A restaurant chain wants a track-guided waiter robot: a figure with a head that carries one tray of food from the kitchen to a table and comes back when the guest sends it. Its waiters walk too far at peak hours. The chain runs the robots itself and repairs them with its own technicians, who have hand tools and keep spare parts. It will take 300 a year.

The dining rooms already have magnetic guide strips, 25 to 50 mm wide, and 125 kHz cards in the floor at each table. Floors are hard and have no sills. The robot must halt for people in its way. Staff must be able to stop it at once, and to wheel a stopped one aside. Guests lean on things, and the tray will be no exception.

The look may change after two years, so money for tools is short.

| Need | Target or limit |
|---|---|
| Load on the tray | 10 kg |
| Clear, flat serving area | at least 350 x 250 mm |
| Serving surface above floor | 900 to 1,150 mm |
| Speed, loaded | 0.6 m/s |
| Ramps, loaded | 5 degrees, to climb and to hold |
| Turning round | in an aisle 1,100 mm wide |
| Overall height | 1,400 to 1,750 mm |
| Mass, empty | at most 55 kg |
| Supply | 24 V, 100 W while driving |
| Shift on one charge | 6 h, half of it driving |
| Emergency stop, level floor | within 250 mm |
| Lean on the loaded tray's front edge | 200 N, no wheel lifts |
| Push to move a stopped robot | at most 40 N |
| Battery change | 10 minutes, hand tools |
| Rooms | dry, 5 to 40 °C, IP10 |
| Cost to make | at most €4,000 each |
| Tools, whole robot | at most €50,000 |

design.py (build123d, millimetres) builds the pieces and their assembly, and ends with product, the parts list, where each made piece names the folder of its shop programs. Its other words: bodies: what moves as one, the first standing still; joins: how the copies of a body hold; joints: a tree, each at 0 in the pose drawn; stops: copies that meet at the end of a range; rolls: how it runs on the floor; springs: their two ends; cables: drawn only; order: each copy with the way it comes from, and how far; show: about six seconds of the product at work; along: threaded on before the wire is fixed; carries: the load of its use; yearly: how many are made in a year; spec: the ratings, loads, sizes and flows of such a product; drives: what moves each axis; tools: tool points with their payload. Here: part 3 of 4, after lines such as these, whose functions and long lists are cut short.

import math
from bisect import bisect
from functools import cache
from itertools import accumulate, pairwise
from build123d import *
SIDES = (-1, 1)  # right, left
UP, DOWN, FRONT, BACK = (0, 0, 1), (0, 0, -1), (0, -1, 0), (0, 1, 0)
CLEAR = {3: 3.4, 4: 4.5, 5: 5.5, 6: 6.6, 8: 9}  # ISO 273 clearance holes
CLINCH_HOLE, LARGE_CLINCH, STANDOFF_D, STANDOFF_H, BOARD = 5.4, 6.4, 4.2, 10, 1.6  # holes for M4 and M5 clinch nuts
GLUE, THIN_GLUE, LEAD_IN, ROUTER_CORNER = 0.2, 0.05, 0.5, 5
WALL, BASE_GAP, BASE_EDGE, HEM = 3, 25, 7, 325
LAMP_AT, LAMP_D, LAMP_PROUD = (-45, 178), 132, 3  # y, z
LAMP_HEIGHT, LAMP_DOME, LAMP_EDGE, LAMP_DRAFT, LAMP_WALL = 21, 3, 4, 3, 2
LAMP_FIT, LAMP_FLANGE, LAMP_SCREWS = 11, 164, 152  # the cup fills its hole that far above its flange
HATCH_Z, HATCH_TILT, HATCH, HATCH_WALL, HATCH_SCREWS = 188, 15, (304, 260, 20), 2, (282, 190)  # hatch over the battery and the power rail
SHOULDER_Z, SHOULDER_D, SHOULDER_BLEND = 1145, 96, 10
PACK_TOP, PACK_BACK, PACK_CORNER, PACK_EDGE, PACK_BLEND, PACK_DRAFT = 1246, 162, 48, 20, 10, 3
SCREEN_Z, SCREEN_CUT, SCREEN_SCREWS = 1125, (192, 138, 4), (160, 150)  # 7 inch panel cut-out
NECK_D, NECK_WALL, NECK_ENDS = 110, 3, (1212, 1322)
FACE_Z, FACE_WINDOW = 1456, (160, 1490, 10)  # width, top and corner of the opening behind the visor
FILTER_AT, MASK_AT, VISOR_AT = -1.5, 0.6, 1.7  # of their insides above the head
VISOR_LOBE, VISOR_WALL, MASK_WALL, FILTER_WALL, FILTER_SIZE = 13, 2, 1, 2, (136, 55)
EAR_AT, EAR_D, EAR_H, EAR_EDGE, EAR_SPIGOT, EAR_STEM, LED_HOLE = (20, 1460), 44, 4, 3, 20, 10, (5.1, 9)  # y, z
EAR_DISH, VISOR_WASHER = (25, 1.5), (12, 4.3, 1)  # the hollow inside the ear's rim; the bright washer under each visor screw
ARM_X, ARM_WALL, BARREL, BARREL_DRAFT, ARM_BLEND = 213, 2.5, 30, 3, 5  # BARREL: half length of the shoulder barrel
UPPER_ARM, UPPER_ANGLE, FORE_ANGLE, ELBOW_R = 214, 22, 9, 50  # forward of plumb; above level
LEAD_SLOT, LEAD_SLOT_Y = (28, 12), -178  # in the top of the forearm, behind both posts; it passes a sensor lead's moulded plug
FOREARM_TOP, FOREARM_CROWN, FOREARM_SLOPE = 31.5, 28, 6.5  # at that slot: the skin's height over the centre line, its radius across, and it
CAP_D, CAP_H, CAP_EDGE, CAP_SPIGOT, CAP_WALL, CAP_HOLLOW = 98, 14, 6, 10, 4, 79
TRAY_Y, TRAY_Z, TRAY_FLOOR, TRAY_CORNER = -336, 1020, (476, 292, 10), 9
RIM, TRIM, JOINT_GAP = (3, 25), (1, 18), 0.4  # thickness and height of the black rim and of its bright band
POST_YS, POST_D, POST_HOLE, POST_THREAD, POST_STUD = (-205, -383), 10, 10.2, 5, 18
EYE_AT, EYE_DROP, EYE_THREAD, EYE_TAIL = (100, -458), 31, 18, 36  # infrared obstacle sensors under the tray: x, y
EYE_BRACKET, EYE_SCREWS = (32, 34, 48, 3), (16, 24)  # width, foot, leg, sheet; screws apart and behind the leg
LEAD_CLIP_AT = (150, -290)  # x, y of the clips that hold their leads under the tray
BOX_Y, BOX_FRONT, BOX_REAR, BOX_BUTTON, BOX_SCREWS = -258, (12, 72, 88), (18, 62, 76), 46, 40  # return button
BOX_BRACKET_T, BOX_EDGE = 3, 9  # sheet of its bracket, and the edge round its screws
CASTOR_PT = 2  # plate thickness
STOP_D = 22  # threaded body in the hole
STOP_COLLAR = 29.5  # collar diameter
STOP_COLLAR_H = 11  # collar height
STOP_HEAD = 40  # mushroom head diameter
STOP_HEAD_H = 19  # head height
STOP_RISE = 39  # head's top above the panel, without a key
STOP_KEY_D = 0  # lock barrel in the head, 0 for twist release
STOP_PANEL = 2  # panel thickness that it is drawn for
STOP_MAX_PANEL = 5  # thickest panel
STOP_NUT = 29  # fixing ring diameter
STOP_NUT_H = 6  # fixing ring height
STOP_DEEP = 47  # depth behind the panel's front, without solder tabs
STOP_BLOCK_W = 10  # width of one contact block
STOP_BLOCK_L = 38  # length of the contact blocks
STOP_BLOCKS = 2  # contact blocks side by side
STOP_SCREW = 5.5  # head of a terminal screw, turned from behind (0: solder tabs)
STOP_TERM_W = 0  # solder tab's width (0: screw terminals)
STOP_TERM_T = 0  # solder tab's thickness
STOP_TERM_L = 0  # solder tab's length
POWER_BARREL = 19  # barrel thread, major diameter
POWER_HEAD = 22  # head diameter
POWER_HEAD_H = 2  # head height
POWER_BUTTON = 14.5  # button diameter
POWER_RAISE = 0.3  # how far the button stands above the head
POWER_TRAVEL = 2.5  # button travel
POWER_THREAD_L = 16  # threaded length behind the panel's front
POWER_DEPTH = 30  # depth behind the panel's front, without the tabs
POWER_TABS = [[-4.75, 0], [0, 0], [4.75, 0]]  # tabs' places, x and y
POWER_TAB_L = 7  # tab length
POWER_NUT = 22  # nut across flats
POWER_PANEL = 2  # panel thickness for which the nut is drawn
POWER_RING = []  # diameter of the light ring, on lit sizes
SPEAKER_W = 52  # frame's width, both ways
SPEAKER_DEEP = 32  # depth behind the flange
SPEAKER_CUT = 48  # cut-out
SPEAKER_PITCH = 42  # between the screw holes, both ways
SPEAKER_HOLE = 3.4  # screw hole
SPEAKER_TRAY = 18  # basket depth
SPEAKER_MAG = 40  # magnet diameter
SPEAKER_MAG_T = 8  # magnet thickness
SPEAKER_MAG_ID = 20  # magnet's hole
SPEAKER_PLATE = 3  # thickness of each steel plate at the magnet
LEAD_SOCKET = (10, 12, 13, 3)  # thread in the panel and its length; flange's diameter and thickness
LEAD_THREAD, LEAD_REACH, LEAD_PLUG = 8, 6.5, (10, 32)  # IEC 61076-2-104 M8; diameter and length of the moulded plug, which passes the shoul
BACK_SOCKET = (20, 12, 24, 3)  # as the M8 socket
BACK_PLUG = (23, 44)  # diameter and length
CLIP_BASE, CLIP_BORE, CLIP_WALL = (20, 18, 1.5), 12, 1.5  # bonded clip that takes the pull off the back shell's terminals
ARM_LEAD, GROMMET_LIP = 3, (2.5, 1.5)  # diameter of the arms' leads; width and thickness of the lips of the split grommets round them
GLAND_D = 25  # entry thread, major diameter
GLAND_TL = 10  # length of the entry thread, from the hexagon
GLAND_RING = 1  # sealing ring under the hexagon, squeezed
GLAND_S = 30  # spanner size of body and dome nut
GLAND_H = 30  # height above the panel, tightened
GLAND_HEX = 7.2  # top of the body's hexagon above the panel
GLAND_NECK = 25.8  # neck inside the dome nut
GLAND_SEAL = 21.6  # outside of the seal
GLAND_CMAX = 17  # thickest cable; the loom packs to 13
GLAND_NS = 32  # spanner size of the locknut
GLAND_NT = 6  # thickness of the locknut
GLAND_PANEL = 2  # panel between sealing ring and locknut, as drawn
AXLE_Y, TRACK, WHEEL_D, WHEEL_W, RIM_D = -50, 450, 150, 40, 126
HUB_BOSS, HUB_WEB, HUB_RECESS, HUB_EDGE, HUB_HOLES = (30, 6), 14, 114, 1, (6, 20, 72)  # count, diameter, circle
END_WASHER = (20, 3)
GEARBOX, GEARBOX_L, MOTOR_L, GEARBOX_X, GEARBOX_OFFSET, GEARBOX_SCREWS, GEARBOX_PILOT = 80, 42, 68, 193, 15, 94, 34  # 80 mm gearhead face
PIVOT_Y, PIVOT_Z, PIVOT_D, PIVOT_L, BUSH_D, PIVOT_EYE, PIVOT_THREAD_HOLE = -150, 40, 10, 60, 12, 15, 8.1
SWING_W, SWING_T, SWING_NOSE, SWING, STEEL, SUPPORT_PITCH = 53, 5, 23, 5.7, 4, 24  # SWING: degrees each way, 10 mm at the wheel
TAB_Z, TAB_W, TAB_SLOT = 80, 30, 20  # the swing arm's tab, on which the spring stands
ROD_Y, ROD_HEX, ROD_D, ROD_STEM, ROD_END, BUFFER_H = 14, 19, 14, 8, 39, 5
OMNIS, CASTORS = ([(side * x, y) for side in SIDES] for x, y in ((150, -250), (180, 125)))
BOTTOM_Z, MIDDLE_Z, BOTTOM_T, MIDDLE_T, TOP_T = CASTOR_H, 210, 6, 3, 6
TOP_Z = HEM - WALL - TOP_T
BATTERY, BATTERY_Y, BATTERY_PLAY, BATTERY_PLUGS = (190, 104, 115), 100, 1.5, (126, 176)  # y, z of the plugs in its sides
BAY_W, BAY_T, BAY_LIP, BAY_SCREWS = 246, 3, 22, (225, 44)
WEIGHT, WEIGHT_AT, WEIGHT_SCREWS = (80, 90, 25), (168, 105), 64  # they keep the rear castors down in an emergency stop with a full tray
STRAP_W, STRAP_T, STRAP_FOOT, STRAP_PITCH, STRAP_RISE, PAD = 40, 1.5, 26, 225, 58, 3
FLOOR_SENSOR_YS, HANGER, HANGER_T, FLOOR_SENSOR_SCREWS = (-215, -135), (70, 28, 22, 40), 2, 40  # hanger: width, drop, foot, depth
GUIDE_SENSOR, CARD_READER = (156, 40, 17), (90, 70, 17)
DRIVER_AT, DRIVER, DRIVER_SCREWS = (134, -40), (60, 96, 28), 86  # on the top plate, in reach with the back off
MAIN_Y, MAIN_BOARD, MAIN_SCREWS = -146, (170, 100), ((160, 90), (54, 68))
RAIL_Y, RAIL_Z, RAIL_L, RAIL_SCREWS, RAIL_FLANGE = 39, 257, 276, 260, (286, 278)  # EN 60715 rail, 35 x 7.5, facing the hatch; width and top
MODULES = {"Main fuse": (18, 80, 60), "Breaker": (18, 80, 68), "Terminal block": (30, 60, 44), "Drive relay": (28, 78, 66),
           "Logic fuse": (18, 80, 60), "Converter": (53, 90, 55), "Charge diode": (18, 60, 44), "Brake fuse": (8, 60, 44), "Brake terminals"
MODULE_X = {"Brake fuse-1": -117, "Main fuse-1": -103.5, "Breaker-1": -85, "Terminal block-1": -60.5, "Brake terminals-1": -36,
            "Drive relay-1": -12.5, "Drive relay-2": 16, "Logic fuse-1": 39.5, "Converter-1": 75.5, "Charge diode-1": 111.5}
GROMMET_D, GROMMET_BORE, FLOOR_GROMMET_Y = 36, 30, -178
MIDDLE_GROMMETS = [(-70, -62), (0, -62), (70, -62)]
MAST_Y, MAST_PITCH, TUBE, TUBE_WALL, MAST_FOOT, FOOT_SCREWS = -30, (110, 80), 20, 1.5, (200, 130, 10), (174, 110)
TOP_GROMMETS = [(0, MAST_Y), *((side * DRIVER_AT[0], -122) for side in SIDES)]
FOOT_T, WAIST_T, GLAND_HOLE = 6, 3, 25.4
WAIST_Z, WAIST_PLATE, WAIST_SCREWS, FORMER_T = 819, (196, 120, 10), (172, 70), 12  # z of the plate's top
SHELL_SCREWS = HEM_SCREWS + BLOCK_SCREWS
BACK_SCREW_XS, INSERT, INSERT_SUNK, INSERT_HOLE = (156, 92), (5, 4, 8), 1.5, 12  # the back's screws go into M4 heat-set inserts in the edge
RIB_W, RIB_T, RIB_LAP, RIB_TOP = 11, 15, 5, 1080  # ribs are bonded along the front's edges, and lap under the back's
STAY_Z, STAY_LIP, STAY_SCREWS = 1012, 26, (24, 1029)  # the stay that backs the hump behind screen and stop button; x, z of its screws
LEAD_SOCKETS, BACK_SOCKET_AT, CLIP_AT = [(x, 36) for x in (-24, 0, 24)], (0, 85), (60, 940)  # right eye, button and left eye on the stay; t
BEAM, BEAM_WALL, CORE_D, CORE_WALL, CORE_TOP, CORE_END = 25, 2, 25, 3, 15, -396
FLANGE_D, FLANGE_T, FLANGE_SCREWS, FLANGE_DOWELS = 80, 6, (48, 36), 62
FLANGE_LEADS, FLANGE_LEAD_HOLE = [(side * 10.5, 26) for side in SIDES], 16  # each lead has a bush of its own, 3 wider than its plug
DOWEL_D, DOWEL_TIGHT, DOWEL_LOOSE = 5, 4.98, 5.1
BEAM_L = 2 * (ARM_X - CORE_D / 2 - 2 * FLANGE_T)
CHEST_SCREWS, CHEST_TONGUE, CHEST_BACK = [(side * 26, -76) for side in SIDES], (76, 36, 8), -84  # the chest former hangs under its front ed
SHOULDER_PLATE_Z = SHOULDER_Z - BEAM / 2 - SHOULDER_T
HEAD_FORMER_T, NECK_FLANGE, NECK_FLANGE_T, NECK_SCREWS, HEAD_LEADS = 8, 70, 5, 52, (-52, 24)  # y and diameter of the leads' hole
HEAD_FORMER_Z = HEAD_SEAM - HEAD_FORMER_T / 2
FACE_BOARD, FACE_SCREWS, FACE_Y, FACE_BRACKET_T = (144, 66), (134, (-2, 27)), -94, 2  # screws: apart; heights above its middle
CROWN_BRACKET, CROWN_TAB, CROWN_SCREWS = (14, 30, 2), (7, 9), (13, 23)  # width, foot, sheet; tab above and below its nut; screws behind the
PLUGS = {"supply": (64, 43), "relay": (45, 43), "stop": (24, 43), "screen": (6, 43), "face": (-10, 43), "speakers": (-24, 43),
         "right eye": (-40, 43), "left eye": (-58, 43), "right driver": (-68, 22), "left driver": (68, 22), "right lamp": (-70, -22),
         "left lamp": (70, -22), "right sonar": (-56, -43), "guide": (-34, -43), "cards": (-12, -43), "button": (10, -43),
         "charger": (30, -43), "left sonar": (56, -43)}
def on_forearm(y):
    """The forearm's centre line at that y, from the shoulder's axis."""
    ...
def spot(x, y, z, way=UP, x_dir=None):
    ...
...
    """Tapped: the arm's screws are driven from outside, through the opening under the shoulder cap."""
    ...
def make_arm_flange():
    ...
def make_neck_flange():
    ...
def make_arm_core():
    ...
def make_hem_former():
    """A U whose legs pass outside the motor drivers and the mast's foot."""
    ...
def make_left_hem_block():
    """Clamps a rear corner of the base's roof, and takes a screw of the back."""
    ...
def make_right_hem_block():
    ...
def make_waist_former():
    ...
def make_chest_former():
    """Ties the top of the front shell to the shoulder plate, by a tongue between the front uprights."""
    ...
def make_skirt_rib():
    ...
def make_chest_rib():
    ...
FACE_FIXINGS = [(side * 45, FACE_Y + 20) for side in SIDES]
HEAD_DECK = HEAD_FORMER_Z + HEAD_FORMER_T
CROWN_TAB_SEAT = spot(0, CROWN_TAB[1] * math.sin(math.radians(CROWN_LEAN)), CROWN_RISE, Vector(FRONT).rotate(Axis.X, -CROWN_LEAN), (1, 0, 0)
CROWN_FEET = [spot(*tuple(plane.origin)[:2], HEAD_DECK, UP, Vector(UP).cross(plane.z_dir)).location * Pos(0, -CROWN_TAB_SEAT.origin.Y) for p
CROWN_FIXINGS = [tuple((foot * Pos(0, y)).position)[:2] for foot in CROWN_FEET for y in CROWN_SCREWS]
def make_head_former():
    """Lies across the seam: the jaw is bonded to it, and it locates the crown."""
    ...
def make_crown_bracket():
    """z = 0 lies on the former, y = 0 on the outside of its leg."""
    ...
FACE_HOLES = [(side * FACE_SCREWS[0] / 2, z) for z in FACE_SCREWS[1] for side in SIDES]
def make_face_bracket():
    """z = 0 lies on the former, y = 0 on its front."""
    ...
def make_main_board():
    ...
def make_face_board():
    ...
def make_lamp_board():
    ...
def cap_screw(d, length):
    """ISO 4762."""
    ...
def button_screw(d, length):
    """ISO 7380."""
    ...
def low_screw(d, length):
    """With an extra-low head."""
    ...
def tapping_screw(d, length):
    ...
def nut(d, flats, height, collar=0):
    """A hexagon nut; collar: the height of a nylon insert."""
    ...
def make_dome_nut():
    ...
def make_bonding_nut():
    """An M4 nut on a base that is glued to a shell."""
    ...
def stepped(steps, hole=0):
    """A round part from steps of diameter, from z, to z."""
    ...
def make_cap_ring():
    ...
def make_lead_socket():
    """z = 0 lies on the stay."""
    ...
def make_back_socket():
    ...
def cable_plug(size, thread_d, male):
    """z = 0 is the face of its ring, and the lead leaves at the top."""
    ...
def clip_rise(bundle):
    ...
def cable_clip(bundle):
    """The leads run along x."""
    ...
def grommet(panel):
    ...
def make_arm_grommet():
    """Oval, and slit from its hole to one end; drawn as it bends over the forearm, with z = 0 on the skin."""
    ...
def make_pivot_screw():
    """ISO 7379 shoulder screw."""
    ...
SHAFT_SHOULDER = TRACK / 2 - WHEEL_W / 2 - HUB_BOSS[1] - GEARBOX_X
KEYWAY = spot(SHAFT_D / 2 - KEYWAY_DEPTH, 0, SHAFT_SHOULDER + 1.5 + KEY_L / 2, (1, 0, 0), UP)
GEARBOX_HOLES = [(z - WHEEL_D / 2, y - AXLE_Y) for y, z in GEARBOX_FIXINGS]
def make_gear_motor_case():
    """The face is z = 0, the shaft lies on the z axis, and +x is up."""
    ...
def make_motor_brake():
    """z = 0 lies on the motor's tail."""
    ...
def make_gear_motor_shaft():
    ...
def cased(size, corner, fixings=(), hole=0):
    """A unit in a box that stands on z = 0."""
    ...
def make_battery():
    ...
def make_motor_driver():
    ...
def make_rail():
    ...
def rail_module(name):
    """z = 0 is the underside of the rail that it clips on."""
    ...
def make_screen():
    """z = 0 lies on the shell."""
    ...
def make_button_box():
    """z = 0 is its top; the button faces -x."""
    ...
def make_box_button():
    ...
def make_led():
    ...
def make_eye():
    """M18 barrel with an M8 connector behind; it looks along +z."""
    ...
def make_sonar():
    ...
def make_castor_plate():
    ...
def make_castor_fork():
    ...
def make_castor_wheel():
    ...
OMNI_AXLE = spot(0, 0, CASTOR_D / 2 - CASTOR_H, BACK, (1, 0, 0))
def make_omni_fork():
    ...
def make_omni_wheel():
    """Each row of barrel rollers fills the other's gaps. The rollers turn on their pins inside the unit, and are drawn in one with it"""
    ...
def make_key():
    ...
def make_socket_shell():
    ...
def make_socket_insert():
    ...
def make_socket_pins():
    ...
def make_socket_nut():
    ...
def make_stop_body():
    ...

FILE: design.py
def make_stop_head():
    with BuildPart() as head:
        with Locations((0, 0, STOP_RISE - STOP_HEAD_H / 2)):
            Cylinder(STOP_HEAD / 2, STOP_HEAD_H)
        fillet(head.edges().group_by(Axis.Z)[-1], 0.5 * STOP_HEAD_H)
        fillet(head.edges().group_by(Axis.Z)[0], 1.5)
        with Locations((0, 0, STOP_COLLAR_H - 0.8)):
            Cylinder(0.41 * STOP_D, STOP_RISE - STOP_COLLAR_H - 2, align=(Align.CENTER, Align.CENTER, Align.MIN))
        if STOP_KEY_D:
            with Locations((0, 0, STOP_RISE - 1)):
                Cylinder(STOP_KEY_D / 2, 5, align=(Align.CENTER, Align.CENTER, Align.MIN))
            with Locations((0, 0, STOP_RISE + 4)):
                Box(2, 0.55 * STOP_KEY_D, 6, mode=Mode.SUBTRACT)  # keyway
        else:
            with BuildSketch(Plane.XY.offset(STOP_RISE)):  # arrows that show the way to turn
                for a in (0, 120, 240):
                    SlotArc(CenterArc((0, 0), 0.19 * STOP_HEAD, a, 60), 0.035 * STOP_HEAD)
                    with Locations(Location((0.19 * STOP_HEAD * math.cos(math.radians(a)), 0.19 * STOP_HEAD * math.sin(math.radians(a)), 0), (0, 0, a + 30))):
                        RegularPolygon(0.07 * STOP_HEAD, 3)
            extrude(amount=-0.7, mode=Mode.SUBTRACT)
    return head.part


def make_stop_nut():
    with BuildPart() as nut:
        with Locations((0, 0, -STOP_PANEL - STOP_NUT_H / 2)):
            Cylinder(STOP_NUT / 2, STOP_NUT_H)
            with PolarLocations(STOP_NUT / 2, 12):
                Cylinder(0.05 * STOP_NUT, STOP_NUT_H, mode=Mode.SUBTRACT)
            Cylinder(STOP_D / 2, STOP_NUT_H, mode=Mode.SUBTRACT)
    return nut.part


def make_stop_contacts():
    top = -STOP_MAX_PANEL - STOP_NUT_H - 2
    with BuildPart() as contacts:
        with Locations((0, 0, top - 3)):
            Box(STOP_COLLAR, STOP_COLLAR, 6)  # coupling on the body's end
        fillet(contacts.edges().filter_by(Axis.Z), 2)
        with Locations((0, 0, (top - 6 - STOP_DEEP) / 2)):
            with GridLocations(STOP_BLOCK_W, 0, STOP_BLOCKS, 1):
                Box(STOP_BLOCK_W - 0.3, STOP_BLOCK_L, STOP_DEEP + top - 6)
        if STOP_SCREW:
            with GridLocations(STOP_BLOCK_W, STOP_BLOCK_L, STOP_BLOCKS, 2):
                with Locations((0, 0, 8 - STOP_DEEP)):
                    Box(4.5, 12, 4.5, mode=Mode.SUBTRACT)  # the wire goes in at the block's end
            with GridLocations(STOP_BLOCK_W, STOP_BLOCK_L - 10, STOP_BLOCKS, 2):
                with Locations((0, 0, -STOP_DEEP)):
                    Cylinder(STOP_SCREW / 2 + 0.5, 6, mode=Mode.SUBTRACT)
                with Locations((0, 0, 2.2 - STOP_DEEP)):
                    Cylinder(STOP_SCREW / 2, 2.4)  # terminal screw, sunk
                with Locations((0, 0, 1 - STOP_DEEP)):
                    Box(STOP_SCREW, 1, 1.6, mode=Mode.SUBTRACT)
        else:
            with Locations((0, 0, -STOP_DEEP - STOP_TERM_L / 2)):
                with GridLocations(STOP_BLOCK_W, STOP_BLOCK_L - 1.6 * STOP_TERM_W, STOP_BLOCKS, 2):
                    Box(STOP_TERM_W, STOP_TERM_T, STOP_TERM_L)
    return contacts.part


def make_power_body():
    with BuildPart() as body:
        with Locations((0, 0, POWER_HEAD_H / 2)):
            Cylinder(POWER_HEAD / 2, POWER_HEAD_H)
        chamfer(body.edges().sort_by(Axis.Z)[-1], 0.8)
        with Locations((0, 0, -POWER_THREAD_L / 2)):
            Cylinder(POWER_BARREL / 2, POWER_THREAD_L)
        with Locations((0, 0, -POWER_DEPTH / 2)):
            Cylinder(POWER_BARREL / 2 - 1, POWER_DEPTH)  # plastic switch block
        with Locations(*[(x, y, -POWER_DEPTH - POWER_TAB_L / 2) for x, y in POWER_TABS]):
            Box(0.5, 2.2 if POWER_BARREL < 14 else 2.8, POWER_TAB_L)
        with Locations(*[Location((x, y, -POWER_DEPTH - POWER_TAB_L + 2), (0, 90, 0)) for x, y in POWER_TABS]):
            Cylinder(0.6, 1, mode=Mode.SUBTRACT)
        for ring in POWER_RING:  # light ring round the button
            with Locations((0, 0, POWER_HEAD_H)):
                Cylinder(ring / 2, 0.5, mode=Mode.SUBTRACT)
        with Locations((0, 0, POWER_HEAD_H - 2.6 - POWER_TRAVEL)):
            Cylinder(POWER_BUTTON / 2 + 0.1, 9, align=(Align.CENTER, Align.CENTER, Align.MIN), mode=Mode.SUBTRACT)
    return body.part


def make_power_button():
    with BuildPart() as button:
        with Locations((0, 0, POWER_HEAD_H - 2.5)):
            Cylinder(POWER_BUTTON / 2, 2.5 + POWER_RAISE, align=(Align.CENTER, Align.CENTER, Align.MIN))
        fillet(button.edges().sort_by(Axis.Z)[-1], 0.25)
    return button.part


def make_power_nut():
    with BuildPart() as nut:
        with BuildSketch(Plane.XY.offset(-POWER_PANEL)):
            RegularPolygon(POWER_NUT / 2, 6, major_radius=False)
            Circle(POWER_BARREL / 2 + 0.04, mode=Mode.SUBTRACT)
        extrude(amount=-3)
    return nut.part


def make_speaker_frame():
    a, b = SPEAKER_CUT / 2 - 1.5, min(SPEAKER_MAG / 2 + 3, SPEAKER_CUT / 2 - 2)
    with BuildPart() as frame:
        with BuildSketch(Plane.XZ):  # 0.8 mm sheet, pressed to a bowl
            with BuildLine():
                Polyline((0, -SPEAKER_TRAY), (b, -SPEAKER_TRAY), (a + 0.9, 0), (a + 0.9, 0.8), (a, 0.8), (b - 0.9, -SPEAKER_TRAY + 0.8), (0, -SPEAKER_TRAY + 0.8), close=True)
            make_face()
        revolve(axis=Axis.Z)
        with PolarLocations((a + b) / 2, 4):
            with Locations((0, 0, -SPEAKER_TRAY * 0.48)):
                Box(12, SPEAKER_CUT * 0.42, SPEAKER_TRAY * 0.5, mode=Mode.SUBTRACT)  # windows behind the cone
        with BuildSketch():
            with BuildSketch(mode=Mode.PRIVATE) as rounds:
                Circle(SPEAKER_W / 2)
                with GridLocations(SPEAKER_PITCH, SPEAKER_PITCH, 2, 2):
                    Circle(SPEAKER_HOLE)
            make_hull(rounds.sketch.edges())
            Circle(a, mode=Mode.SUBTRACT)
            with GridLocations(SPEAKER_PITCH, SPEAKER_PITCH, 2, 2):
                Circle(SPEAKER_HOLE / 2, mode=Mode.SUBTRACT)
        extrude(amount=0.8)
        with Locations((0, 0, -SPEAKER_TRAY), (0, 0, -SPEAKER_TRAY - SPEAKER_PLATE - SPEAKER_MAG_T)):
            Cylinder(SPEAKER_MAG / 2 - 1, SPEAKER_PLATE, align=(Align.CENTER, Align.CENTER, Align.MAX))
        with Locations((0, 0, -SPEAKER_TRAY)):
            Cylinder(SPEAKER_MAG_ID / 2 - 2, SPEAKER_DEEP - SPEAKER_TRAY, align=(Align.CENTER, Align.CENTER, Align.MAX))  # the pole
    return frame.part


def make_speaker_magnet():
    with BuildPart() as magnet:
        with Locations((0, 0, -SPEAKER_TRAY - SPEAKER_PLATE)):
            Cylinder(SPEAKER_MAG / 2, SPEAKER_MAG_T, align=(Align.CENTER, Align.CENTER, Align.MAX))
            Cylinder(SPEAKER_MAG_ID / 2, SPEAKER_MAG_T, align=(Align.CENTER, Align.CENTER, Align.MAX), mode=Mode.SUBTRACT)
        chamfer(magnet.edges().filter_by(GeomType.CIRCLE), 0.5)
    return magnet.part


def make_speaker_cone():
    a, c, low, roll = SPEAKER_CUT / 2 - 1.5, SPEAKER_MAG_ID / 2 - 1.4, -SPEAKER_TRAY + 2.5, 0.08 * SPEAKER_W
    with BuildPart() as cone:
        with BuildSketch(Plane.XZ):  # edge, half-round roll, cone and dust cap: one curve drawn twice, 0.4 mm apart
            with BuildLine():
                for z in (0.8, 1.2):
                    Line((a + 1.5, z), (a - 0.5, z))
                    ThreePointArc((a - 0.5, z), (a - 0.5 - roll / 2, z + 0.35 * roll), (a - 0.5 - roll, z))
                    Line((a - 0.5 - roll, z), (c, low + z))
                    ThreePointArc((c, low + z), (c / 2, low + z + 0.26 * c), (0, low + z + 0.35 * c))
                Line((a + 1.5, 0.8), (a + 1.5, 1.2))
                Line((0, low + 0.35 * c + 0.8), (0, low + 0.35 * c + 1.2))
            make_face()
        revolve(axis=Axis.Z)
        with BuildSketch(Plane.XY.offset(0.8)):  # the card ring that holds the edge down
            Circle(SPEAKER_W / 2 - 0.5)
            Circle(a + 0.5, mode=Mode.SUBTRACT)
            with GridLocations(SPEAKER_PITCH, SPEAKER_PITCH, 2, 2):
                Circle(SPEAKER_HOLE, mode=Mode.SUBTRACT)
        extrude(amount=1.2)
    return cone.part


def make_speaker_terminals():
    inner = SPEAKER_MAG / 2 - 0.9
    long = min(SPEAKER_CUT / 2 - 0.8, SPEAKER_MAG / 2 + 8) - inner  # so that the tags pass the cut-out
    with BuildPart() as terminals:
        with Locations((0, -inner, -SPEAKER_TRAY)):
            Box(10, 2.8, 1, align=(Align.CENTER, Align.MAX, Align.MAX))  # fibre board under the bowl's floor
        with Locations((-3, -inner, -SPEAKER_TRAY - 1), (3, -inner, -SPEAKER_TRAY - 1)):
            Box(2.4, long, 0.5, align=(Align.CENTER, Align.MAX, Align.MAX))
    return terminals.part


def gland_hexagon(s, z, h):
    with BuildPart() as hexagon:
        with Locations((0, 0, z)):
            Cylinder(0.578 * s, h, align=(Align.CENTER, Align.CENTER, Align.MIN))
        chamfer(hexagon.faces().sort_by(Axis.Z)[-1].edges(), 0.05 * s)
        with BuildSketch(Plane.XY.offset(z)):
            RegularPolygon(s / 2, 6, major_radius=False)
        extrude(amount=h, mode=Mode.INTERSECT)
    return hexagon.part


def make_gland_body():
    r, top, end = GLAND_D / 2, 0.66 * GLAND_H, GLAND_RING - GLAND_TL
    with BuildPart() as body:
        add(gland_hexagon(GLAND_S, GLAND_RING, GLAND_HEX - GLAND_RING))
        with BuildSketch(Plane.XZ):  # entry thread below, neck for the dome nut above
            Polygon((0, end), (r - 0.7, end), (r, end + 0.7), (r, GLAND_RING + 0.5), (GLAND_NECK / 2, GLAND_RING + 0.5), (GLAND_NECK / 2, top), (0, top), align=None)
        revolve(axis=Axis.Z)
        with BuildSketch(Plane.XZ):  # cable bore, and the pocket of the seal
            Polygon((0, -GLAND_TL - 1), (GLAND_CMAX / 2 + 0.4, -GLAND_TL - 1), (GLAND_CMAX / 2 + 0.4, GLAND_HEX), (GLAND_SEAL / 2, GLAND_HEX), (GLAND_SEAL / 2, top + 1), (0, top + 1), align=None)
        revolve(axis=Axis.Z, mode=Mode.SUBTRACT)
    return body.part


def make_gland_seal():
    with BuildPart() as seal:
        with BuildSketch(Plane.XZ):
            Polygon((GLAND_CMAX / 2, GLAND_HEX), (GLAND_SEAL / 2 - 0.05, GLAND_HEX), (GLAND_SEAL / 2 - 0.05, 0.7 * GLAND_H), (GLAND_CMAX / 2 + 0.6, 0.93 * GLAND_H), (GLAND_CMAX / 2, 0.93 * GLAND_H), align=None)
        revolve(axis=Axis.Z)
        with BuildSketch():  # the sealing ring under the hexagon
            Circle(GLAND_S / 2)
            Circle(GLAND_D / 2 + 0.1, mode=Mode.SUBTRACT)
        extrude(amount=GLAND_RING)
    return seal.part


def make_gland_dome_nut():
    low, mouth = GLAND_HEX + 1, GLAND_CMAX / 2 + 0.7
    with BuildPart() as nut:
        add(gland_hexagon(GLAND_S, low, 0.64 * GLAND_H - low))
        with BuildSketch(Plane.XZ):  # the rounded dome
            with BuildLine():
                Polyline((0, low), (0.48 * GLAND_S, low), (0.48 * GLAND_S, 0.7 * GLAND_H))
                RadiusArc((0.48 * GLAND_S, 0.7 * GLAND_H), (mouth + 0.5, GLAND_H), -0.42 * GLAND_S)
                Polyline((mouth + 0.5, GLAND_H), (0, GLAND_H), (0, low))
            make_face()
        revolve(axis=Axis.Z)
        with BuildSketch(Plane.XZ):  # thread, then the cone that squeezes the seal
            Polygon((0, low - 1), (GLAND_NECK / 2 + 0.05, low - 1), (GLAND_NECK / 2 + 0.05, 0.67 * GLAND_H), (GLAND_SEAL / 2, 0.7 * GLAND_H + 0.1), (mouth, 0.93 * GLAND_H), (mouth, GLAND_H + 1), (0, GLAND_H + 1), align=None)
        revolve(axis=Axis.Z, mode=Mode.SUBTRACT)
    return nut.part


def make_gland_locknut():
    with BuildPart() as nut:
        add(gland_hexagon(GLAND_NS, GLAND_PANEL, GLAND_NT), rotation=(180, 0, 0))
        Cylinder(GLAND_D / 2 + 0.05, 4 * GLAND_H, mode=Mode.SUBTRACT)
    return nut.part


# ---------------------------------------------------------------- where things sit
DECK, PLATE_TOP, FOOT_Z = MIDDLE_Z + MIDDLE_T, BOTTOM_Z + BOTTOM_T, TOP_Z + TOP_T
SENSOR_Z, BATTERY_Z, MAIN_Z = BOTTOM_Z - HANGER[1], PLATE_TOP + BAY_T, MIDDLE_Z + STANDOFF_H
ALONG_ARM = Vector(0, 1, 0).rotate(Axis.X, -UPPER_ANGLE)
MOTORS = [spot(side * GEARBOX_X, AXLE_Y, WHEEL_D / 2, (side, 0, 0), UP) for side in SIDES]
HUBS = [motor.offset(SHAFT_SHOULDER + HUB_BOSS[1]) for motor in MOTORS]
PIVOTS = [spot(side * SWING_X, PIVOT_Y, PIVOT_Z, (side, 0, 0), UP) for side in SIDES]
SWIVELS, OMNI_SEATS = ([spot(x, y, BOTTOM_Z, UP, FRONT) for x, y in places] for places in (CASTORS, OMNIS))
RODS = [(side * SWING_X, ROD_Y) for side in SIDES]
SHOULDERS = [spot(side * BEAM_L / 2, 0, SHOULDER_Z, (side, 0, 0), side * ALONG_ARM) for side in SIDES]
LAMPS = [plane.offset(LAMP_PROUD - LAMP_HEIGHT) for plane in LAMP_SEATS]
LAMP_FIXINGS = [lamp.location * Rot(0, 0, 120 * k) * Pos(LAMP_SCREWS / 2, 0) for lamp in LAMPS for k in range(3)]
SAG = 0.3  # of a curved shell under a flat flange
SOCKET, EARS = SOCKET_SEAT.offset(-WALL - SAG), [plane.offset(-SAG) for plane in EAR_SEATS]
FACE = spot(0, FACE_Y + FACE_BRACKET_T, FACE_Z, FRONT, (1, 0, 0))  # the back of the bracket
M3_NUT, SPEAKER_FLANGE = 2.4, 0.8  # a nut keeps each loudspeaker off its grille
SPEAKER_DEPTH, SPEAKER_SCREWS = WALL + M3_NUT + SPEAKER_FLANGE, grid(SPEAKER_PITCH, SPEAKER_PITCH)
SPEAKERS = [spot(*SCREEN.from_local_coords((x, y, -SPEAKER_DEPTH)), BACK, SCREEN.x_dir) for x, y in SPEAKER_PLACES]
EYES = [spot(side * EYE_AT[0], EYE_AT[1], TRAY_Z - EYE_DROP, FRONT, (1, 0, 0)) for side in SIDES]
LEAD_SEATS = [spot(*on_forearm(LEAD_SLOT_Y) + Vector(side * ARM_X, 0, SHOULDER_Z + FOREARM_TOP), Vector(UP).rotate(Axis.X, -FOREARM_SLOPE), (1, 0, 0)) for side in SIDES]
LEAD_CLIPS = [spot(side * LEAD_CLIP_AT[0], LEAD_CLIP_AT[1], TRAY_Z, DOWN, FRONT) for side in SIDES]

POST_FOOT, BOX = Pos(-ARM_X, POST_YS[0], POST_FEET[0]), Pos(-ARM_X, BOX_Y, POST_FEET[0] - BOX_BRACKET_T)
GLAND = Pos(0, MAST_Y, WAIST_Z)
FLIP, WASHER, NYLON_WASHER = Rot(180, 0, 0), 1, 0.5
BAY, STRAP_FIXINGS = Pos(0, BATTERY_Y, PLATE_TOP), [(side * STRAP_PITCH / 2, 0) for side in SIDES]
STRAP = spot(0, BATTERY_Y - BATTERY[1] / 2, BATTERY_Z + STRAP_RISE, BACK, (1, 0, 0))
RIBS = [spot(0, y, 0, (0, -side, 0), (side, 0, 0)) for side, y in zip(SIDES, (RIB_LAP - RIB_T, RIB_LAP))]
STAY_TOP, CLIP = STAY_Z + STEEL, spot(CLIP_AT[0], PACK_BACK - WALL, CLIP_AT[1], FRONT, (1, 0, 0))
EYE_SOCKETS, BUTTON_SOCKET_AT = LEAD_SOCKETS[::2], LEAD_SOCKETS[1]
VISOR_FACE = VISOR_AT + VISOR_WALL + 0.04


def on(places, z, way=UP):
    return [spot(x, y, z, way, (1, 0, 0)).location for x, y in places]


def over(planes, height=0, places=((0, 0),)):
    return [plane.location * Pos(x, y, height) for plane in planes for x, y in places]


if __name__ == "__main__":
    castor_plate, castor_fork, castor_wheel = make_castor_plate(), make_castor_fork(), make_castor_wheel()
    omni_fork, omni_wheel, low_m8x16, arm_grommet, lead_clip = make_omni_fork(), make_omni_wheel(), low_screw(8, 16), make_arm_grommet(), cable_clip(ARM_LEAD)
    support, pivot_screw, bush = make_pivot_support(), make_pivot_screw(), stepped([(BUSH_D, -6, 0), (18, 0, 1)], PIVOT_D + 0.02)
    motor_case, motor_shaft, key, hub, tyre = make_gear_motor_case(), make_gear_motor_shaft(), make_key(), make_wheel_hub(), make_tyre()
    hanger, lower_pillar, upper_pillar, rod, spring, buffer = make_sensor_hanger(), make_lower_pillar(), make_upper_pillar(), make_spring_rod(), make_spring(), make_buffer()
    driver, lens, lamp_board, sonar, upright = make_motor_driver(), make_lamp_lens(), make_lamp_board(), make_sonar(), make_upright()
    beam_flange, arm_flange, core, rear_post, front_post = make_beam_flange(), make_arm_flange(), make_arm_core(), make_rear_post(), make_front_post()
    half_a, half_b, cap, bracket, eye = make_arm_half_a(), make_arm_half_b(), make_shoulder_cap(), make_eye_bracket(), make_eye()
    speaker, magnet, cone, terminals = make_speaker_frame(), make_speaker_magnet(), make_speaker_cone(), make_speaker_terminals()
    ear, led, dome_nut, middle_grommet = make_ear(), make_led(), make_dome_nut(), grommet(MIDDLE_T)
    m3x8, m3x10, m3x12, m4x8, m4x10, m4x12, m4x25 = (button_screw(*size) for size in ((3, 8), (3, 10), (3, 12), (4, 8), (4, 10), (4, 12), (4, 25)))
    m5x8, m5x12, m5x20, m5x25, m6x8, m6x10, m8x16 = (button_screw(*size) for size in ((5, 8), (5, 12), (5, 20), (5, 25), (6, 8), (6, 10), (8, 16)))
    cap_m5x12, cap_m6x12, small_screw, insert = cap_screw(5, 12), cap_screw(6, 12), tapping_screw(2.9, 9.5), stepped([(INSERT[0], -INSERT[2], 0)], INSERT[1])
    brake, relay, top_grommet, lock_nut_m3, nylon_washer = make_motor_brake(), rail_module("Drive relay"), grommet(TOP_T), nut(3, 5.5, M3_NUT, 1.6), ring(7, 3.2, NYLON_WASHER)
    skirt_rib, chest_rib, arm_rib, collar, cap_ring, large_washer = make_skirt_rib(), make_chest_rib(), make_arm_rib(), make_shoulder_collar(), make_cap_ring(), ring(*VISOR_WASHER)
    lead_socket, lead_nut, lead_plug, sensor_plug = make_lead_socket(), nut(LEAD_SOCKET[0], 12, 2.5), cable_plug(LEAD_PLUG, LEAD_THREAD, True), cable_plug(LEAD_PLUG, LEAD_THREAD, False)
    former_fixings = on(grid(*WAIST_SCREWS, MAST_Y), WAIST_Z + FORMER_T) + on(grid(NECK_SCREWS, NECK_SCREWS), HEAD_DECK) + on(CHEST_SCREWS, SHOULDER_PLATE_Z - FORMER_T, DOWN)
    nut_m3, nut_m8, lock_nut, eye_nut = nut(3, 5.5, M3_NUT), nut(8, 13, 6.8), nut(8, 13, 6.8, 2.4), nut(EYE_THREAD, 24, 4)
    washer_m5, washer_m8, end_washer, dowel = ring(10, 5.3, WASHER), ring(16, 8.4, 1.6), make_end_washer(), stepped([(4, 0, 12), (DOWEL_D, 0.5, 11.5)])
    clinch, standoff = stepped([(CLINCH_HOLE, -0.9, 0), (7.9, 0, 2)], 4), ring(STANDOFF_D, 3, STANDOFF_H)
    clinch_m5, cable_bush = stepped([(LARGE_CLINCH, -0.9, 0), (8.7, 0, 2)], 5), stepped([(FLANGE_LEAD_HOLE, 0.2 - FLANGE_T, 0), (18, 0, 1.5)], 13)
    bonding_nut, crown_bracket, visor_washer = make_bonding_nut(), make_crown_bracket(), ring(10, 4.2, 0.8)
    sensor_holes = [(side * FLOOR_SENSOR_SCREWS / 2, 0) for side in SIDES]
    sensor_fixings = [(x, y) for y in FLOOR_SENSOR_YS for x, _ in sensor_holes]
    arms = [Pos(side * ARM_X, 0, SHOULDER_Z) for side in SIDES]
    rear_weight, m5x30 = make_rear_weight(), button_screw(5, 30)
    assembly = Compound(children=[
        Pos(0, 0, BOTTOM_Z) * make_bottom_plate(),  # Bottom plate-1
        *[place * castor_plate for place in over(SWIVELS)],  # Castor plate
        *[place * castor_fork for place in over(SWIVELS)],  # Castor fork
        *[place * castor_wheel for place in over(SWIVELS)],  # Castor wheel
        *[place * omni_fork for place in over(OMNI_SEATS)],  # Omni fork
        *[place * OMNI_AXLE.location * omni_wheel for place in over(OMNI_SEATS)],  # Omni wheel
        *[place * m6x8 for place in on(CASTOR_FIXINGS, BOTTOM_Z - CASTOR_PT, DOWN)],  # Castor screw
        Pos(0, FLOOR_GROMMET_Y, BOTTOM_Z) * grommet(BOTTOM_T),  # Bottom grommet-1
        *[Pos(0, y, BOTTOM_Z) * FLIP * hanger for y in FLOOR_SENSOR_YS],  # Sensor hanger
        *[place * clinch for place in on(sensor_fixings, SENSOR_Z + HANGER_T)],  # Hanger nut
        *[place * m5x8 for place in on(HANGER_FIXINGS, BOTTOM_Z - HANGER_T, DOWN)],  # Hanger screw
        Pos(0, FLOOR_SENSOR_YS[0], SENSOR_Z) * FLIP * cased(GUIDE_SENSOR, 3, sensor_holes, CLEAR[4]),  # Guide sensor-1
        Pos(0, FLOOR_SENSOR_YS[1], SENSOR_Z) * FLIP * cased(CARD_READER, 6, sensor_holes, CLEAR[4]),  # Card reader-1
        *[place * m4x25 for place in on(sensor_fixings, SENSOR_Z - GUIDE_SENSOR[2], DOWN)],  # Sensor screw
        *[spot(side * SWING_X, PIVOT_Y, BOTTOM_Z, DOWN, (side, 0, 0)).location * support for side in SIDES],  # Pivot support
        *[place * m6x10 for place in on(SUPPORT_SCREWS, BOTTOM_Z - STEEL, DOWN)],  # Support screw
        Pos(-SWING_X, 0, 0) * make_right_swing_arm(),  # Right swing arm-1
        Pos(SWING_X, 0, 0) * make_left_swing_arm(),  # Left swing arm-1
        *[pivot.location * turn * Pos(0, 0, SWING_W / 2) * bush for pivot in PIVOTS for turn in (FLIP, Rot())],  # Pivot bush
        *[place * FLIP * pivot_screw for place in over(PIVOTS, -(PIVOT_L + STEEL) / 2)],  # Pivot screw
        *[place * nut_m8 for place in over(PIVOTS, (PIVOT_L + STEEL) / 2)],  # Pivot nut
        *[place * motor_case for place in over(MOTORS)],  # Gear motor
        *[place * motor_shaft for place in over(MOTORS)],  # Gear motor shaft
        *[place * brake for place in over(MOTORS, -GEARBOX_L - MOTOR_L, [(GEARBOX_OFFSET, 0)])],  # Motor brake
        *[place * m5x12 for place in over(MOTORS, SWING_T, GEARBOX_HOLES)],  # Motor screw
        *[place * KEYWAY.location * key for place in over(MOTORS)],  # Key
        *[place * hub for place in over(HUBS)],  # Wheel hub
        *[place * tyre for place in over(HUBS, WHEEL_W / 2)],  # Tyre
        *[place * end_washer for place in over(HUBS, HUB_WEB)],  # End washer
        *[place * cap_m5x12 for place in over(HUBS, HUB_WEB + END_WASHER[1])],  # End screw
        BAY * make_battery_bay(),  # Battery bay-1
        *[place * FLIP * clinch_m5 for place in over([STRAP], -BAY_T, STRAP_FIXINGS)],  # Bay nut
        *[place * m5x8 for place in on(BAY_FIXINGS, BATTERY_Z)],  # Bay screw
        *[place * rear_weight for place in on(WEIGHTS, PLATE_TOP)],  # Rear weight
        *[place * m5x30 for place in on(WEIGHT_FIXINGS, PLATE_TOP + WEIGHT[2])],  # Weight screw
        Pos(0, BATTERY_Y, BATTERY_Z) * make_battery(),  # Battery-1
        STRAP.offset(BATTERY[1] - 1).location * make_battery_pad(),  # Battery pad-1
        STRAP.location * make_battery_strap(),  # Battery strap-1
        *[place * m5x8 for place in over([STRAP], STRAP_T, STRAP_FIXINGS)],  # Strap screw
        *[place * lower_pillar for place in on(PILLARS, PLATE_TOP)],  # Lower pillar
        *[place * upper_pillar for place in on(PILLARS, DECK)],  # Upper pillar
        *[place * m8x16 for place in on(PILLARS, BOTTOM_Z, DOWN)],  # Pillar screw
        *[place * low_m8x16 for place in on(PILLARS, FOOT_Z)],  # Top screw
        Pos(0, 0, MIDDLE_Z) * make_middle_plate(),  # Middle plate-1
        *[place * rod for place in on(RODS, MIDDLE_Z)],  # Spring rod
        *[place * cap_m6x12 for place in on(RODS, DECK)],  # Rod screw
        *[place * spring for place in on(RODS, TAB_Z)],  # Spring
        *[place * buffer for place in on(RODS, BUMP_Z) + on(RODS, DROOP_Z - BUFFER_H)],  # Buffer
        *[place * washer_m8 for place in on(RODS, DROOP_Z - BUFFER_H, DOWN)],  # Rod washer
        *[place * lock_nut for place in on(RODS, DROOP_Z - BUFFER_H - 1.6, DOWN)],  # Rod nut
        *[place * middle_grommet for place in on(MIDDLE_GROMMETS, MIDDLE_Z)],  # Middle grommet
        *[place * FLIP * clinch for place in over([RAIL], -MIDDLE_T, RAIL_FIXINGS)],  # Deck nut
        *[Pos(side * DRIVER_AT[0], DRIVER_AT[1], FOOT_Z) * driver for side in SIDES],  # Motor driver
        *[place * m4x10 for place in on(DRIVER_FIXINGS, FOOT_Z + 3)],  # Driver screw
        RAIL.location * make_rail(),  # Rail-1
        *[place * m4x8 for place in over([RAIL], 1, RAIL_FIXINGS)],  # Rail screw
        RAIL.location * Pos(MODULE_X["Main fuse-1"], 0) * rail_module("Main fuse"),  # Main fuse-1
        RAIL.location * Pos(MODULE_X["Logic fuse-1"], 0) * rail_module("Logic fuse"),  # Logic fuse-1
        RAIL.location * Pos(MODULE_X["Breaker-1"], 0) * rail_module("Breaker"),  # Breaker-1
        RAIL.location * Pos(MODULE_X["Terminal block-1"], 0) * rail_module("Terminal block"),  # Terminal block-1
        *[RAIL.location * Pos(MODULE_X[f"Drive relay-{k}"], 0) * relay for k in (1, 2)],  # Drive relay
        RAIL.location * Pos(MODULE_X["Converter-1"], 0) * rail_module("Converter"),  # Converter-1
        RAIL.location * Pos(MODULE_X["Charge diode-1"], 0) * rail_module("Charge diode"),  # Charge diode-1
        RAIL.location * Pos(MODULE_X["Brake fuse-1"], 0) * rail_module("Brake fuse"),  # Brake fuse-1
        RAIL.location * Pos(MODULE_X["Brake terminals-1"], 0) * rail_module("Brake terminals"),  # Brake terminals-1
        *[place * standoff for place in on(MAIN_FIXINGS, MIDDLE_Z) + over([FACE], 0, FACE_HOLES)],  # Standoff
        Pos(0, MAIN_Y, MAIN_Z) * make_main_board(),  # Main board-1
        *[place * m3x8 for place in on(MAIN_FIXINGS, MAIN_Z + BOARD) + over([FACE], STANDOFF_H + BOARD, FACE_HOLES)],  # Board screw
        Pos(0, 0, TOP_Z) * make_top_plate(),  # Top plate-1
        *[place * top_grommet for place in on(TOP_GROMMETS, TOP_Z)],  # Top grommet
        Pos() * make_base_shell(),  # Base shell-1
        *[place * lens for place in over(LAMPS)],  # Lamp lens
        *[place * lamp_board for place in over(LAMPS, -BOARD)],  # Lamp board
        *[place * Pos(0, 0, -BOARD) * FLIP * m3x10 for place in LAMP_FIXINGS],  # Lamp screw
        *[place * Pos(0, 0, LAMP_WALL) * nylon_washer for place in LAMP_FIXINGS],  # Lamp washer
        *[place * Pos(0, 0, LAMP_WALL + NYLON_WASHER) * lock_nut_m3 for place in LAMP_FIXINGS],  # Lamp nut
        *[place * sonar for place in over(SONAR_SEATS)],  # Sonar
        SOCKET.location * make_socket_shell(),  # Charge socket-1
        SOCKET.location * make_socket_insert(),  # Charge socket insert-1
        SOCKET.location * make_socket_pins(),  # Charge socket pins-1
        SOCKET_SEAT.offset(-2).location * make_socket_nut(),  # Charge socket nut-1
        Pos() * make_battery_hatch(),  # Battery hatch-1
        *[place * m4x10 for place in over(HATCH_SEATS, HATCH_WALL)],  # Hatch screw
        *[place * FLIP * bonding_nut for place in over(HATCH_SEATS, -WALL - GLUE)],  # Hatch nut
        Pos(0, 0, HEM) * make_hem_former(),  # Hem former-1
        Pos(0, 0, HEM) * make_right_hem_block(),  # Right hem block-1
        Pos(0, 0, HEM) * make_left_hem_block(),  # Left hem block-1
        *[place * washer_m5 for place in on(SHELL_SCREWS, HEM + FORMER_T)],  # Hem washer
        *[place * m5x25 for place in on(SHELL_SCREWS, HEM + FORMER_T + WASHER)],  # Hem screw
        Pos(0, MAST_Y, FOOT_Z) * make_mast_foot(),  # Mast foot-1
        *[place * upright for place in on(grid(*MAST_PITCH, MAST_Y), FOOT_Z + FOOT_T)],  # Upright
        Pos(0, MAST_Y, WAIST_Z - WAIST_T) * make_waist_plate(),  # Waist plate-1
        *[place * clinch_m5 for place in on(grid(*WAIST_SCREWS, MAST_Y), WAIST_Z - WAIST_T, DOWN)],  # Waist nut
        GLAND * make_gland_body(),  # Loom gland-1
        GLAND * make_gland_seal(),  # Loom gland seal-1
        GLAND * make_gland_dome_nut(),  # Loom gland dome-1
        GLAND * Pos(0, 0, GLAND_PANEL - WAIST_T) * make_gland_locknut(),  # Loom gland nut-1
        Pos(0, 0, STAY_Z) * make_back_stay(),  # Back stay-1
        *[place * lead_socket for place in on(EYE_SOCKETS, STAY_TOP)],  # Lead socket
        *[place * lead_nut for place in on(EYE_SOCKETS, STAY_Z, DOWN)],  # Lead socket nut
        *[place * lead_plug for place in on(EYE_SOCKETS, STAY_TOP + LEAD_SOCKET[3])],  # Lead plug
        Pos(*BUTTON_SOCKET_AT, STAY_TOP) * lead_socket,  # Button socket-1
        Pos(*BUTTON_SOCKET_AT, STAY_Z) * FLIP * lead_nut,  # Button socket nut-1
        Pos(*BUTTON_SOCKET_AT, STAY_TOP + LEAD_SOCKET[3]) * lead_plug,  # Button plug-1
        Pos(*BACK_SOCKET_AT, STAY_TOP) * make_back_socket(),  # Back socket-1
        Pos(*BACK_SOCKET_AT, STAY_Z) * FLIP * nut(BACK_SOCKET[0], 24, 3),  # Back socket nut-1
        Pos(*BACK_SOCKET_AT, STAY_TOP + BACK_SOCKET[3]) * cable_plug(BACK_PLUG, BACK_SOCKET[0], False),  # Back plug-1
        Pos(0, MAST_Y, SHOULDER_PLATE_Z) * make_shoulder_plate(),  # Shoulder plate-1
        Pos(-BEAM_L / 2, 0, SHOULDER_Z) * Rot(0, 90, 0) * make_shoulder_beam(),  # Shoulder beam-1
        *[place * beam_flange for place in over(SHOULDERS)],  # Beam flange
        *[place * dowel for place in over(SHOULDERS, 0.5, [(side * FLANGE_DOWELS / 2, 0) for side in SIDES])],  # Dowel
        Pos(0, 0, SHOULDER_Z + BEAM / 2) * make_neck_post(),  # Neck post-1
        Pos(0, 0, HEAD_FORMER_Z - NECK_FLANGE_T) * make_neck_flange(),  # Neck flange-1
        *[place * cap_m6x12 for place in on(FOOT_FIXINGS, FOOT_Z + FOOT_T)],  # Foot screw
        Pos(0, 0, WAIST_Z) * make_waist_former(),  # Waist former-1
        Pos(0, 0, SHOULDER_PLATE_Z - FORMER_T) * make_chest_former(),  # Chest former-1
        *[place * washer_m5 for place in former_fixings],  # Former washer
        *[place * Pos(0, 0, WASHER) * m5x20 for place in former_fixings],  # Former screw
        Pos() * make_body_front(),  # Body front-1
        *[place * skirt_rib for place in over(RIBS)],  # Skirt rib
        *[place * chest_rib for place in over(RIBS)],  # Chest rib
        Pos() * make_front_panel(),  # Front panel-1
        Pos() * make_body_back(),  # Body back-1
        CLIP.location * cable_clip(CLIP_BORE),  # Cable clip-1
        *[place * insert for place in over(BACK_SEATS, -WALL - INSERT_SUNK)],  # Back insert
        *[place * m4x12 for place in over(BACK_SEATS)],  # Back screw
        *[place * m4x8 for place in over(STAY_SEATS)],  # Stay screw
        SCREEN.location * make_screen(),  # Touch screen-1
        *[place * FLIP * m3x8 for place in over([SCREEN], -WALL, grid(*SCREEN_SCREWS))],  # Screen screw
        STOP.location * make_stop_body(),  # Stop button-1
        STOP.location * make_stop_head(),  # Stop button head-1
        STOP.offset(STOP_PANEL - WALL).location * make_stop_nut(),  # Stop button nut-1
        STOP.location * make_stop_contacts(),  # Stop contacts-1
        POWER.location * make_power_body(),  # Power button-1
        POWER.location * make_power_button(),  # Power button cap-1
        POWER.offset(POWER_PANEL - WALL).location * make_power_nut(),  # Power button nut-1
        RELEASE.location * make_power_body(),  # Release button-1
        RELEASE.location * make_power_button(),  # Release button cap-1
        RELEASE.offset(POWER_PANEL - WALL).location * make_power_nut(),  # Release button nut-1
        *[place * speaker for place in over(SPEAKERS)],  # Loudspeaker
        *[place * magnet for place in over(SPEAKERS)],  # Loudspeaker magnet
        *[place * cone for place in over(SPEAKERS)],  # Loudspeaker cone
        *[place * terminals for place in over(SPEAKERS)],  # Loudspeaker terminals
        *[place * m3x12 for place in over(SPEAKERS, SPEAKER_DEPTH, SPEAKER_SCREWS)],  # Speaker screw
        *[place * nut_m3 for place in over(SPEAKERS, SPEAKER_FLANGE, SPEAKER_SCREWS)],  # Speaker nut
        *[place * FLIP * lock_nut_m3 for place in over(SPEAKERS, 0, SPEAKER_SCREWS)],  # Speaker lock nut
        *[place * core for place in arms],  # Arm core
        *[place * arm_flange for place in over(SHOULDERS, FLANGE_T)],  # Arm flange
        *[place * turn * cable_bush for turn, height in ((FLIP, 0), (Rot(), 2 * FLANGE_T)) for place in over(SHOULDERS, height, FLANGE_LEADS)],  # Cable bush
        *[place * rear_post for place in on(TRAY_POSTS[:2], TRAY_Z)],  # Rear post
        *[place * front_post for place in on(TRAY_POSTS[2:], TRAY_Z)],  # Front post
        *[place * collar for place in over(SHOULDERS, FLANGE_T - COLLAR_STEP)],  # Shoulder collar
        *[place * ARM_RIB.location * arm_rib for place in arms],  # Arm rib
        *[place * half_a for place in arms],  # Arm half A
        *[place * half_b for place in arms],  # Arm half B
        *[place * arm_grommet for place in over(LEAD_SEATS)],  # Arm grommet
        *[place * cap_m6x12 for place in over(SHOULDERS, 2 * FLANGE_T, grid(*FLANGE_SCREWS))],  # Arm screw
        *[place * cap for place in over(SHOULDERS, ARM_X + BARREL - BEAM_L / 2)],  # Shoulder cap
        *[place * cap_ring for place in over(SHOULDERS, ARM_X + BARREL - BEAM_L / 2 - CAP_SPIGOT / 2)],  # Cap ring
        POST_FOOT * make_box_bracket(),  # Box bracket-1
        BOX * make_button_box(),  # Button box-1
        BOX * spot(-BOX_REAR[0] / 2 - BOX_FRONT[0], 0, -BOX_FRONT[2] / 2, (-1, 0, 0)).location * make_box_button(),  # Return button-1
        *[POST_FOOT * spot(BOX_REAR[0] / 2 + BOX_BRACKET_T, y, z, (1, 0, 0)).location * m3x10 for y, z in BOX_FIXINGS],  # Box screw
        Pos(0, TRAY_Y, TRAY_Z) * make_tray_floor(),  # Tray floor-1
        Pos(0, TRAY_Y, TRAY_Z + RIM[1] / 2) * make_tray_rim(),  # Tray rim-1
        Pos(0, TRAY_Y, TRAY_Z + TRIM[1] / 2 + 1) * make_tray_trim(),  # Tray trim-1
        *[place * washer_m5 for place in on(TRAY_POSTS, TRAY_Z + TRAY_FLOOR[2])],  # Tray washer
        *[place * dome_nut for place in on(TRAY_POSTS, TRAY_Z + TRAY_FLOOR[2] + WASHER)],  # Tray nut
        *[Pos(side * EYE_AT[0], EYE_AT[1], TRAY_Z) * bracket for side in SIDES],  # Eye bracket
        *[place * small_screw for place in on(EYE_FIXINGS, TRAY_Z - EYE_BRACKET[3], DOWN)],  # Bracket screw
        *[place * eye for place in over(EYES)],  # Obstacle sensor
        *[place * eye_nut for place in over(EYES) + over(EYES, -EYE_BRACKET[3] - 4)],  # Sensor nut
        *[place * FLIP * sensor_plug for place in over(EYES, -EYE_TAIL)],  # Sensor plug
        *[place * lead_clip for place in over(LEAD_CLIPS)],  # Lead clip
        Pos(0, 0, NECK_ENDS[0]) * make_neck(),  # Neck-1
        Pos() * make_jaw(),  # Jaw-1
        Pos(0, 0, HEAD_FORMER_Z) * make_head_former(),  # Head former-1
        Pos(0, FACE_Y, HEAD_DECK) * make_face_bracket(),  # Face bracket-1
        *[place * small_screw for place in on(FACE_FIXINGS, HEAD_DECK + FACE_BRACKET_T)],  # Face screw
        FACE.offset(STANDOFF_H).location * make_face_board(),  # Face board-1
        *[foot * crown_bracket for foot in CROWN_FEET],  # Crown bracket
        *[foot * CROWN_TAB_SEAT.offset(-CROWN_BRACKET[2]).location * FLIP * clinch for foot in CROWN_FEET],  # Crown nut
        *[place * small_screw for place in on(CROWN_FIXINGS, HEAD_DECK + CROWN_BRACKET[2])],  # Crown screw
        Pos() * make_crown(),  # Crown-1
        *[place * ear for place in over(EARS)],  # Ear
        *[place * led for place in over(EARS, -EAR_STEM - 1)],  # Ear LED
        Pos() * make_heart_filter(),  # Heart filter-1
        Pos() * make_visor_mask(),  # Visor mask-1
        *[place * visor_washer for place in over(VISOR_SEATS, MASK_AT - 0.8)],  # Visor washer
        Pos() * make_visor(),  # Visor-1
        *[place * large_washer for place in over(VISOR_SEATS, VISOR_FACE)],  # Temple washer
        *[place * m4x12 for place in over(VISOR_SEATS, VISOR_FACE + VISOR_WASHER[2])],  # Visor screw
    ])


# ---------------------------------------------------------------- product
def of(name, last=1, first=1):
    """The copies of a piece from first to last."""
    return [f"{name}-{k}" for k in range(first, last + 1)]


def made(material, finish, **more):
    return {"material": material, "finish": finish, **more}


def unit(name, material, finish, grams, *threads, **more):
    return {"bought": name, "material": material, "finish": finish, "grams": grams, **({"threads": list(threads)} if threads else {}), **more}


def thread(male, d, pitch, start, end, x=0, y=0):
    return {"male": male, "d": d, "pitch": pitch, "from": [x, y, start], "to": [x, y, end]}


def put(copies, way=UP, travel=150):
    return {"put": [copies] if isinstance(copies, str) else copies, "from": [round(v, 4) for v in way], "travel": travel}


def group(name, steps, way=UP, travel=400):
    return [{"group": name, "steps": steps}, put("@" + name, way, travel)]


def each(name, planes, sign=1):
    """One step a copy, along the normal of its seat."""
    return [put(f"{name}-{k}", sign * plane.z_dir, 40) for k, plane in enumerate(planes, 1)]


def joined(kind, copies, base):
    return [[copy, base, kind] for copy in copies]

def paired(kind, copies, others):
    return [[copy, other, kind] for copy, other in zip(copies, others)]


def cable(d, *points, finish="black rubber", start="frame"):
    """A lead through points of the frame, or along axes; only its first point may ride on another body."""
    places = [point.position if isinstance(point, Axis) else Vector(point) for point in points]
    runs = [b - a for a, b in pairwise(places)]
    ways = (runs[0], *(a / a.length ** 2 + b / b.length ** 2 for a, b in pairwise(runs)), runs[-1])
    ways = [point.direction if isinstance(point, Axis) else way.normalized() for point, way in zip(points, ways)]
    return {"d": d, "finish": finish, "through": [[start if k == 0 else "frame", [round(v, 1) for v in place], [round(v, 3) for v in way]] for k, (place, way) in enumerate(zip(places, ways))]}


def dressed(d, *corners):
    """Straight runs between the corners, with a bend of 3.5 diameters at each."""
    corners, radius = [Vector(corner) for corner in corners], 3.5 * d
    ways = [(b - a).normalized() for a, b in pairwise(corners)]
    run = [Axis(corners[0], ways[0])]
    for corner, (before, after) in zip(corners[1:], pairwise(ways)):
        half = math.radians(before.get_angle(after)) / 2
        leg, inset = radius * math.tan(half), radius / math.cos(half) - radius
        run += [Axis(corner - before * leg, before), Axis(corner + (after - before).normalized() * inset, before + after), Axis(corner + after * leg, after)]
    return [*run, Axis(corners[-1], ways[-1])]


def wire(d, *corners, **more):
    return cable(d, *dressed(d, *corners), **more)


def plug(name, rise=26):
    """Up out of a socket of the main board."""
    x, y = PLUGS[name]
    return [(x, MAIN_Y + y, MAIN_Z + BOARD + height) for height in (0, rise)]


def terminal(copy, across, out, level):
    """From a unit on the rail, that far out from the rail's back, straight up or down to that level."""
    half = MODULES[copy.rpartition("-")[0]][1] / 2
    return [Vector(MODULE_X[copy] + across, RAIL_Y + out, z) for z in (RAIL_Z + math.copysign(half, level - RAIL_Z), level)]


def jumper(d, first, second, out, level, **more):
    """Between two terminals of the rail, each given by its unit and its place across it."""
    return wire(d, *terminal(*first, out, level), *terminal(*second, out, level)[::-1], **more)


def off_rail(copy, across, drop):
    """A 3 mm lead from an upper terminal forward under the top plate."""
    start, corner = terminal(copy, across, 12, TOP_Z - 3)
    return dressed(3, start, corner, corner + Vector(0, -28, -drop))


def up_mast(place, top, radius=5.8):
    """One of the nine places round the loom's middle, from under the top plate through the gland to that height."""
    x, y = radius * math.cos(math.radians(40 * place + 10)), MAST_Y + radius * math.sin(math.radians(40 * place + 10))
    return [(x, y - 22, TOP_Z - 30), *((x, y, z) for z in (TOP_Z - 4, TOP_Z + 40, WAIST_Z - 60, WAIST_Z + GLAND_H + 5, top))]


def up_well(d, copy, across, out, place):
    """From an upper terminal through the well over the rail, and between the rear uprights into the loom."""
    loom = up_mast(place, 880)
    return [*dressed(d, *terminal(copy, across, out, HEM + 20), (*loom[0][:2], HEM + 110), loom[3]), *loom[4:]]


def to_driver(side, lane):
    """Up through the top plate and into the front of a motor driver; the lanes count outward, from -2 to 2."""
    y, face = TOP_GROMMETS[1][1], DRIVER_AT[1] - DRIVER[1] / 2 + 11
    steps = ((5, y, TOP_Z - 20), (5, y, TOP_Z), (7, y + 9, FOOT_Z + 8), (11, y + 26, FOOT_Z + 15), (11, face, FOOT_Z + 15))
    return [(side * (DRIVER_AT[0] + spread * lane), along, z) for spread, along, z in steps]


def floor_lead(name, lane, sensor_y):
    """From the main board over the deck's front edge, down through the bottom plate's grommet, and along under the plate into a sensor."""
    (socket, (x, y, top)), reach, level = plug(name), 37, SENSOR_Z + 19
    return wire(5, socket, (x, y, top), (x, y - reach, top), (x, y - reach, MIDDLE_Z - 20), (lane, FLOOR_GROMMET_Y, PLATE_TOP + 24),
                (lane, FLOOR_GROMMET_Y, level), (0, sensor_y, level), (0, sensor_y, SENSOR_Z))


def under_stay(at, x=0, y=0):
    """From the loom up into the back of a socket on the stay."""
    return [(at[0] / 2 + x, (MAST_Y + at[1]) / 2 + y, STAY_Z - 80), *behind(spot(at[0] + x, at[1] + y, STAY_TOP), LEAD_SOCKET[1])]


def service_loop(u, v):
    """One lead of the bundle from the back plug to the clip; the loop lets the back shell stand 200 off while the plug is undone."""
    top, clip = Vector(*BACK_SOCKET_AT, STAY_TOP + BACK_SOCKET[3] + BACK_PLUG[1]), CLIP.offset(clip_rise(CLIP_BORE)).origin
    return [*(top + Vector(x + u * math.cos(math.radians(turn)), y + v, z - u * math.sin(math.radians(turn)))
              for x, y, z, turn in ((0, 0, 0, 0), (0, 0, 24, 0), (16, 0, 62, 45), (52, 0, 76, 90), (88, 0, 58, 135), (104, 4, -10, 180), (108, 22, -90, 180))),
            *(clip + Vector(x, y + v, z + u) for x, y, z in ((36, -12, 3), (16, 0, 0), (0, 0, 0), (-12, 0, 0)))]


def from_clip(d, u, v, *corners, **more):
    """That lead, and on from the clip to a control in the hump."""
    *loop, last = service_loop(u, v)
    return cable(d, *loop, *dressed(d, last, *corners), **more)
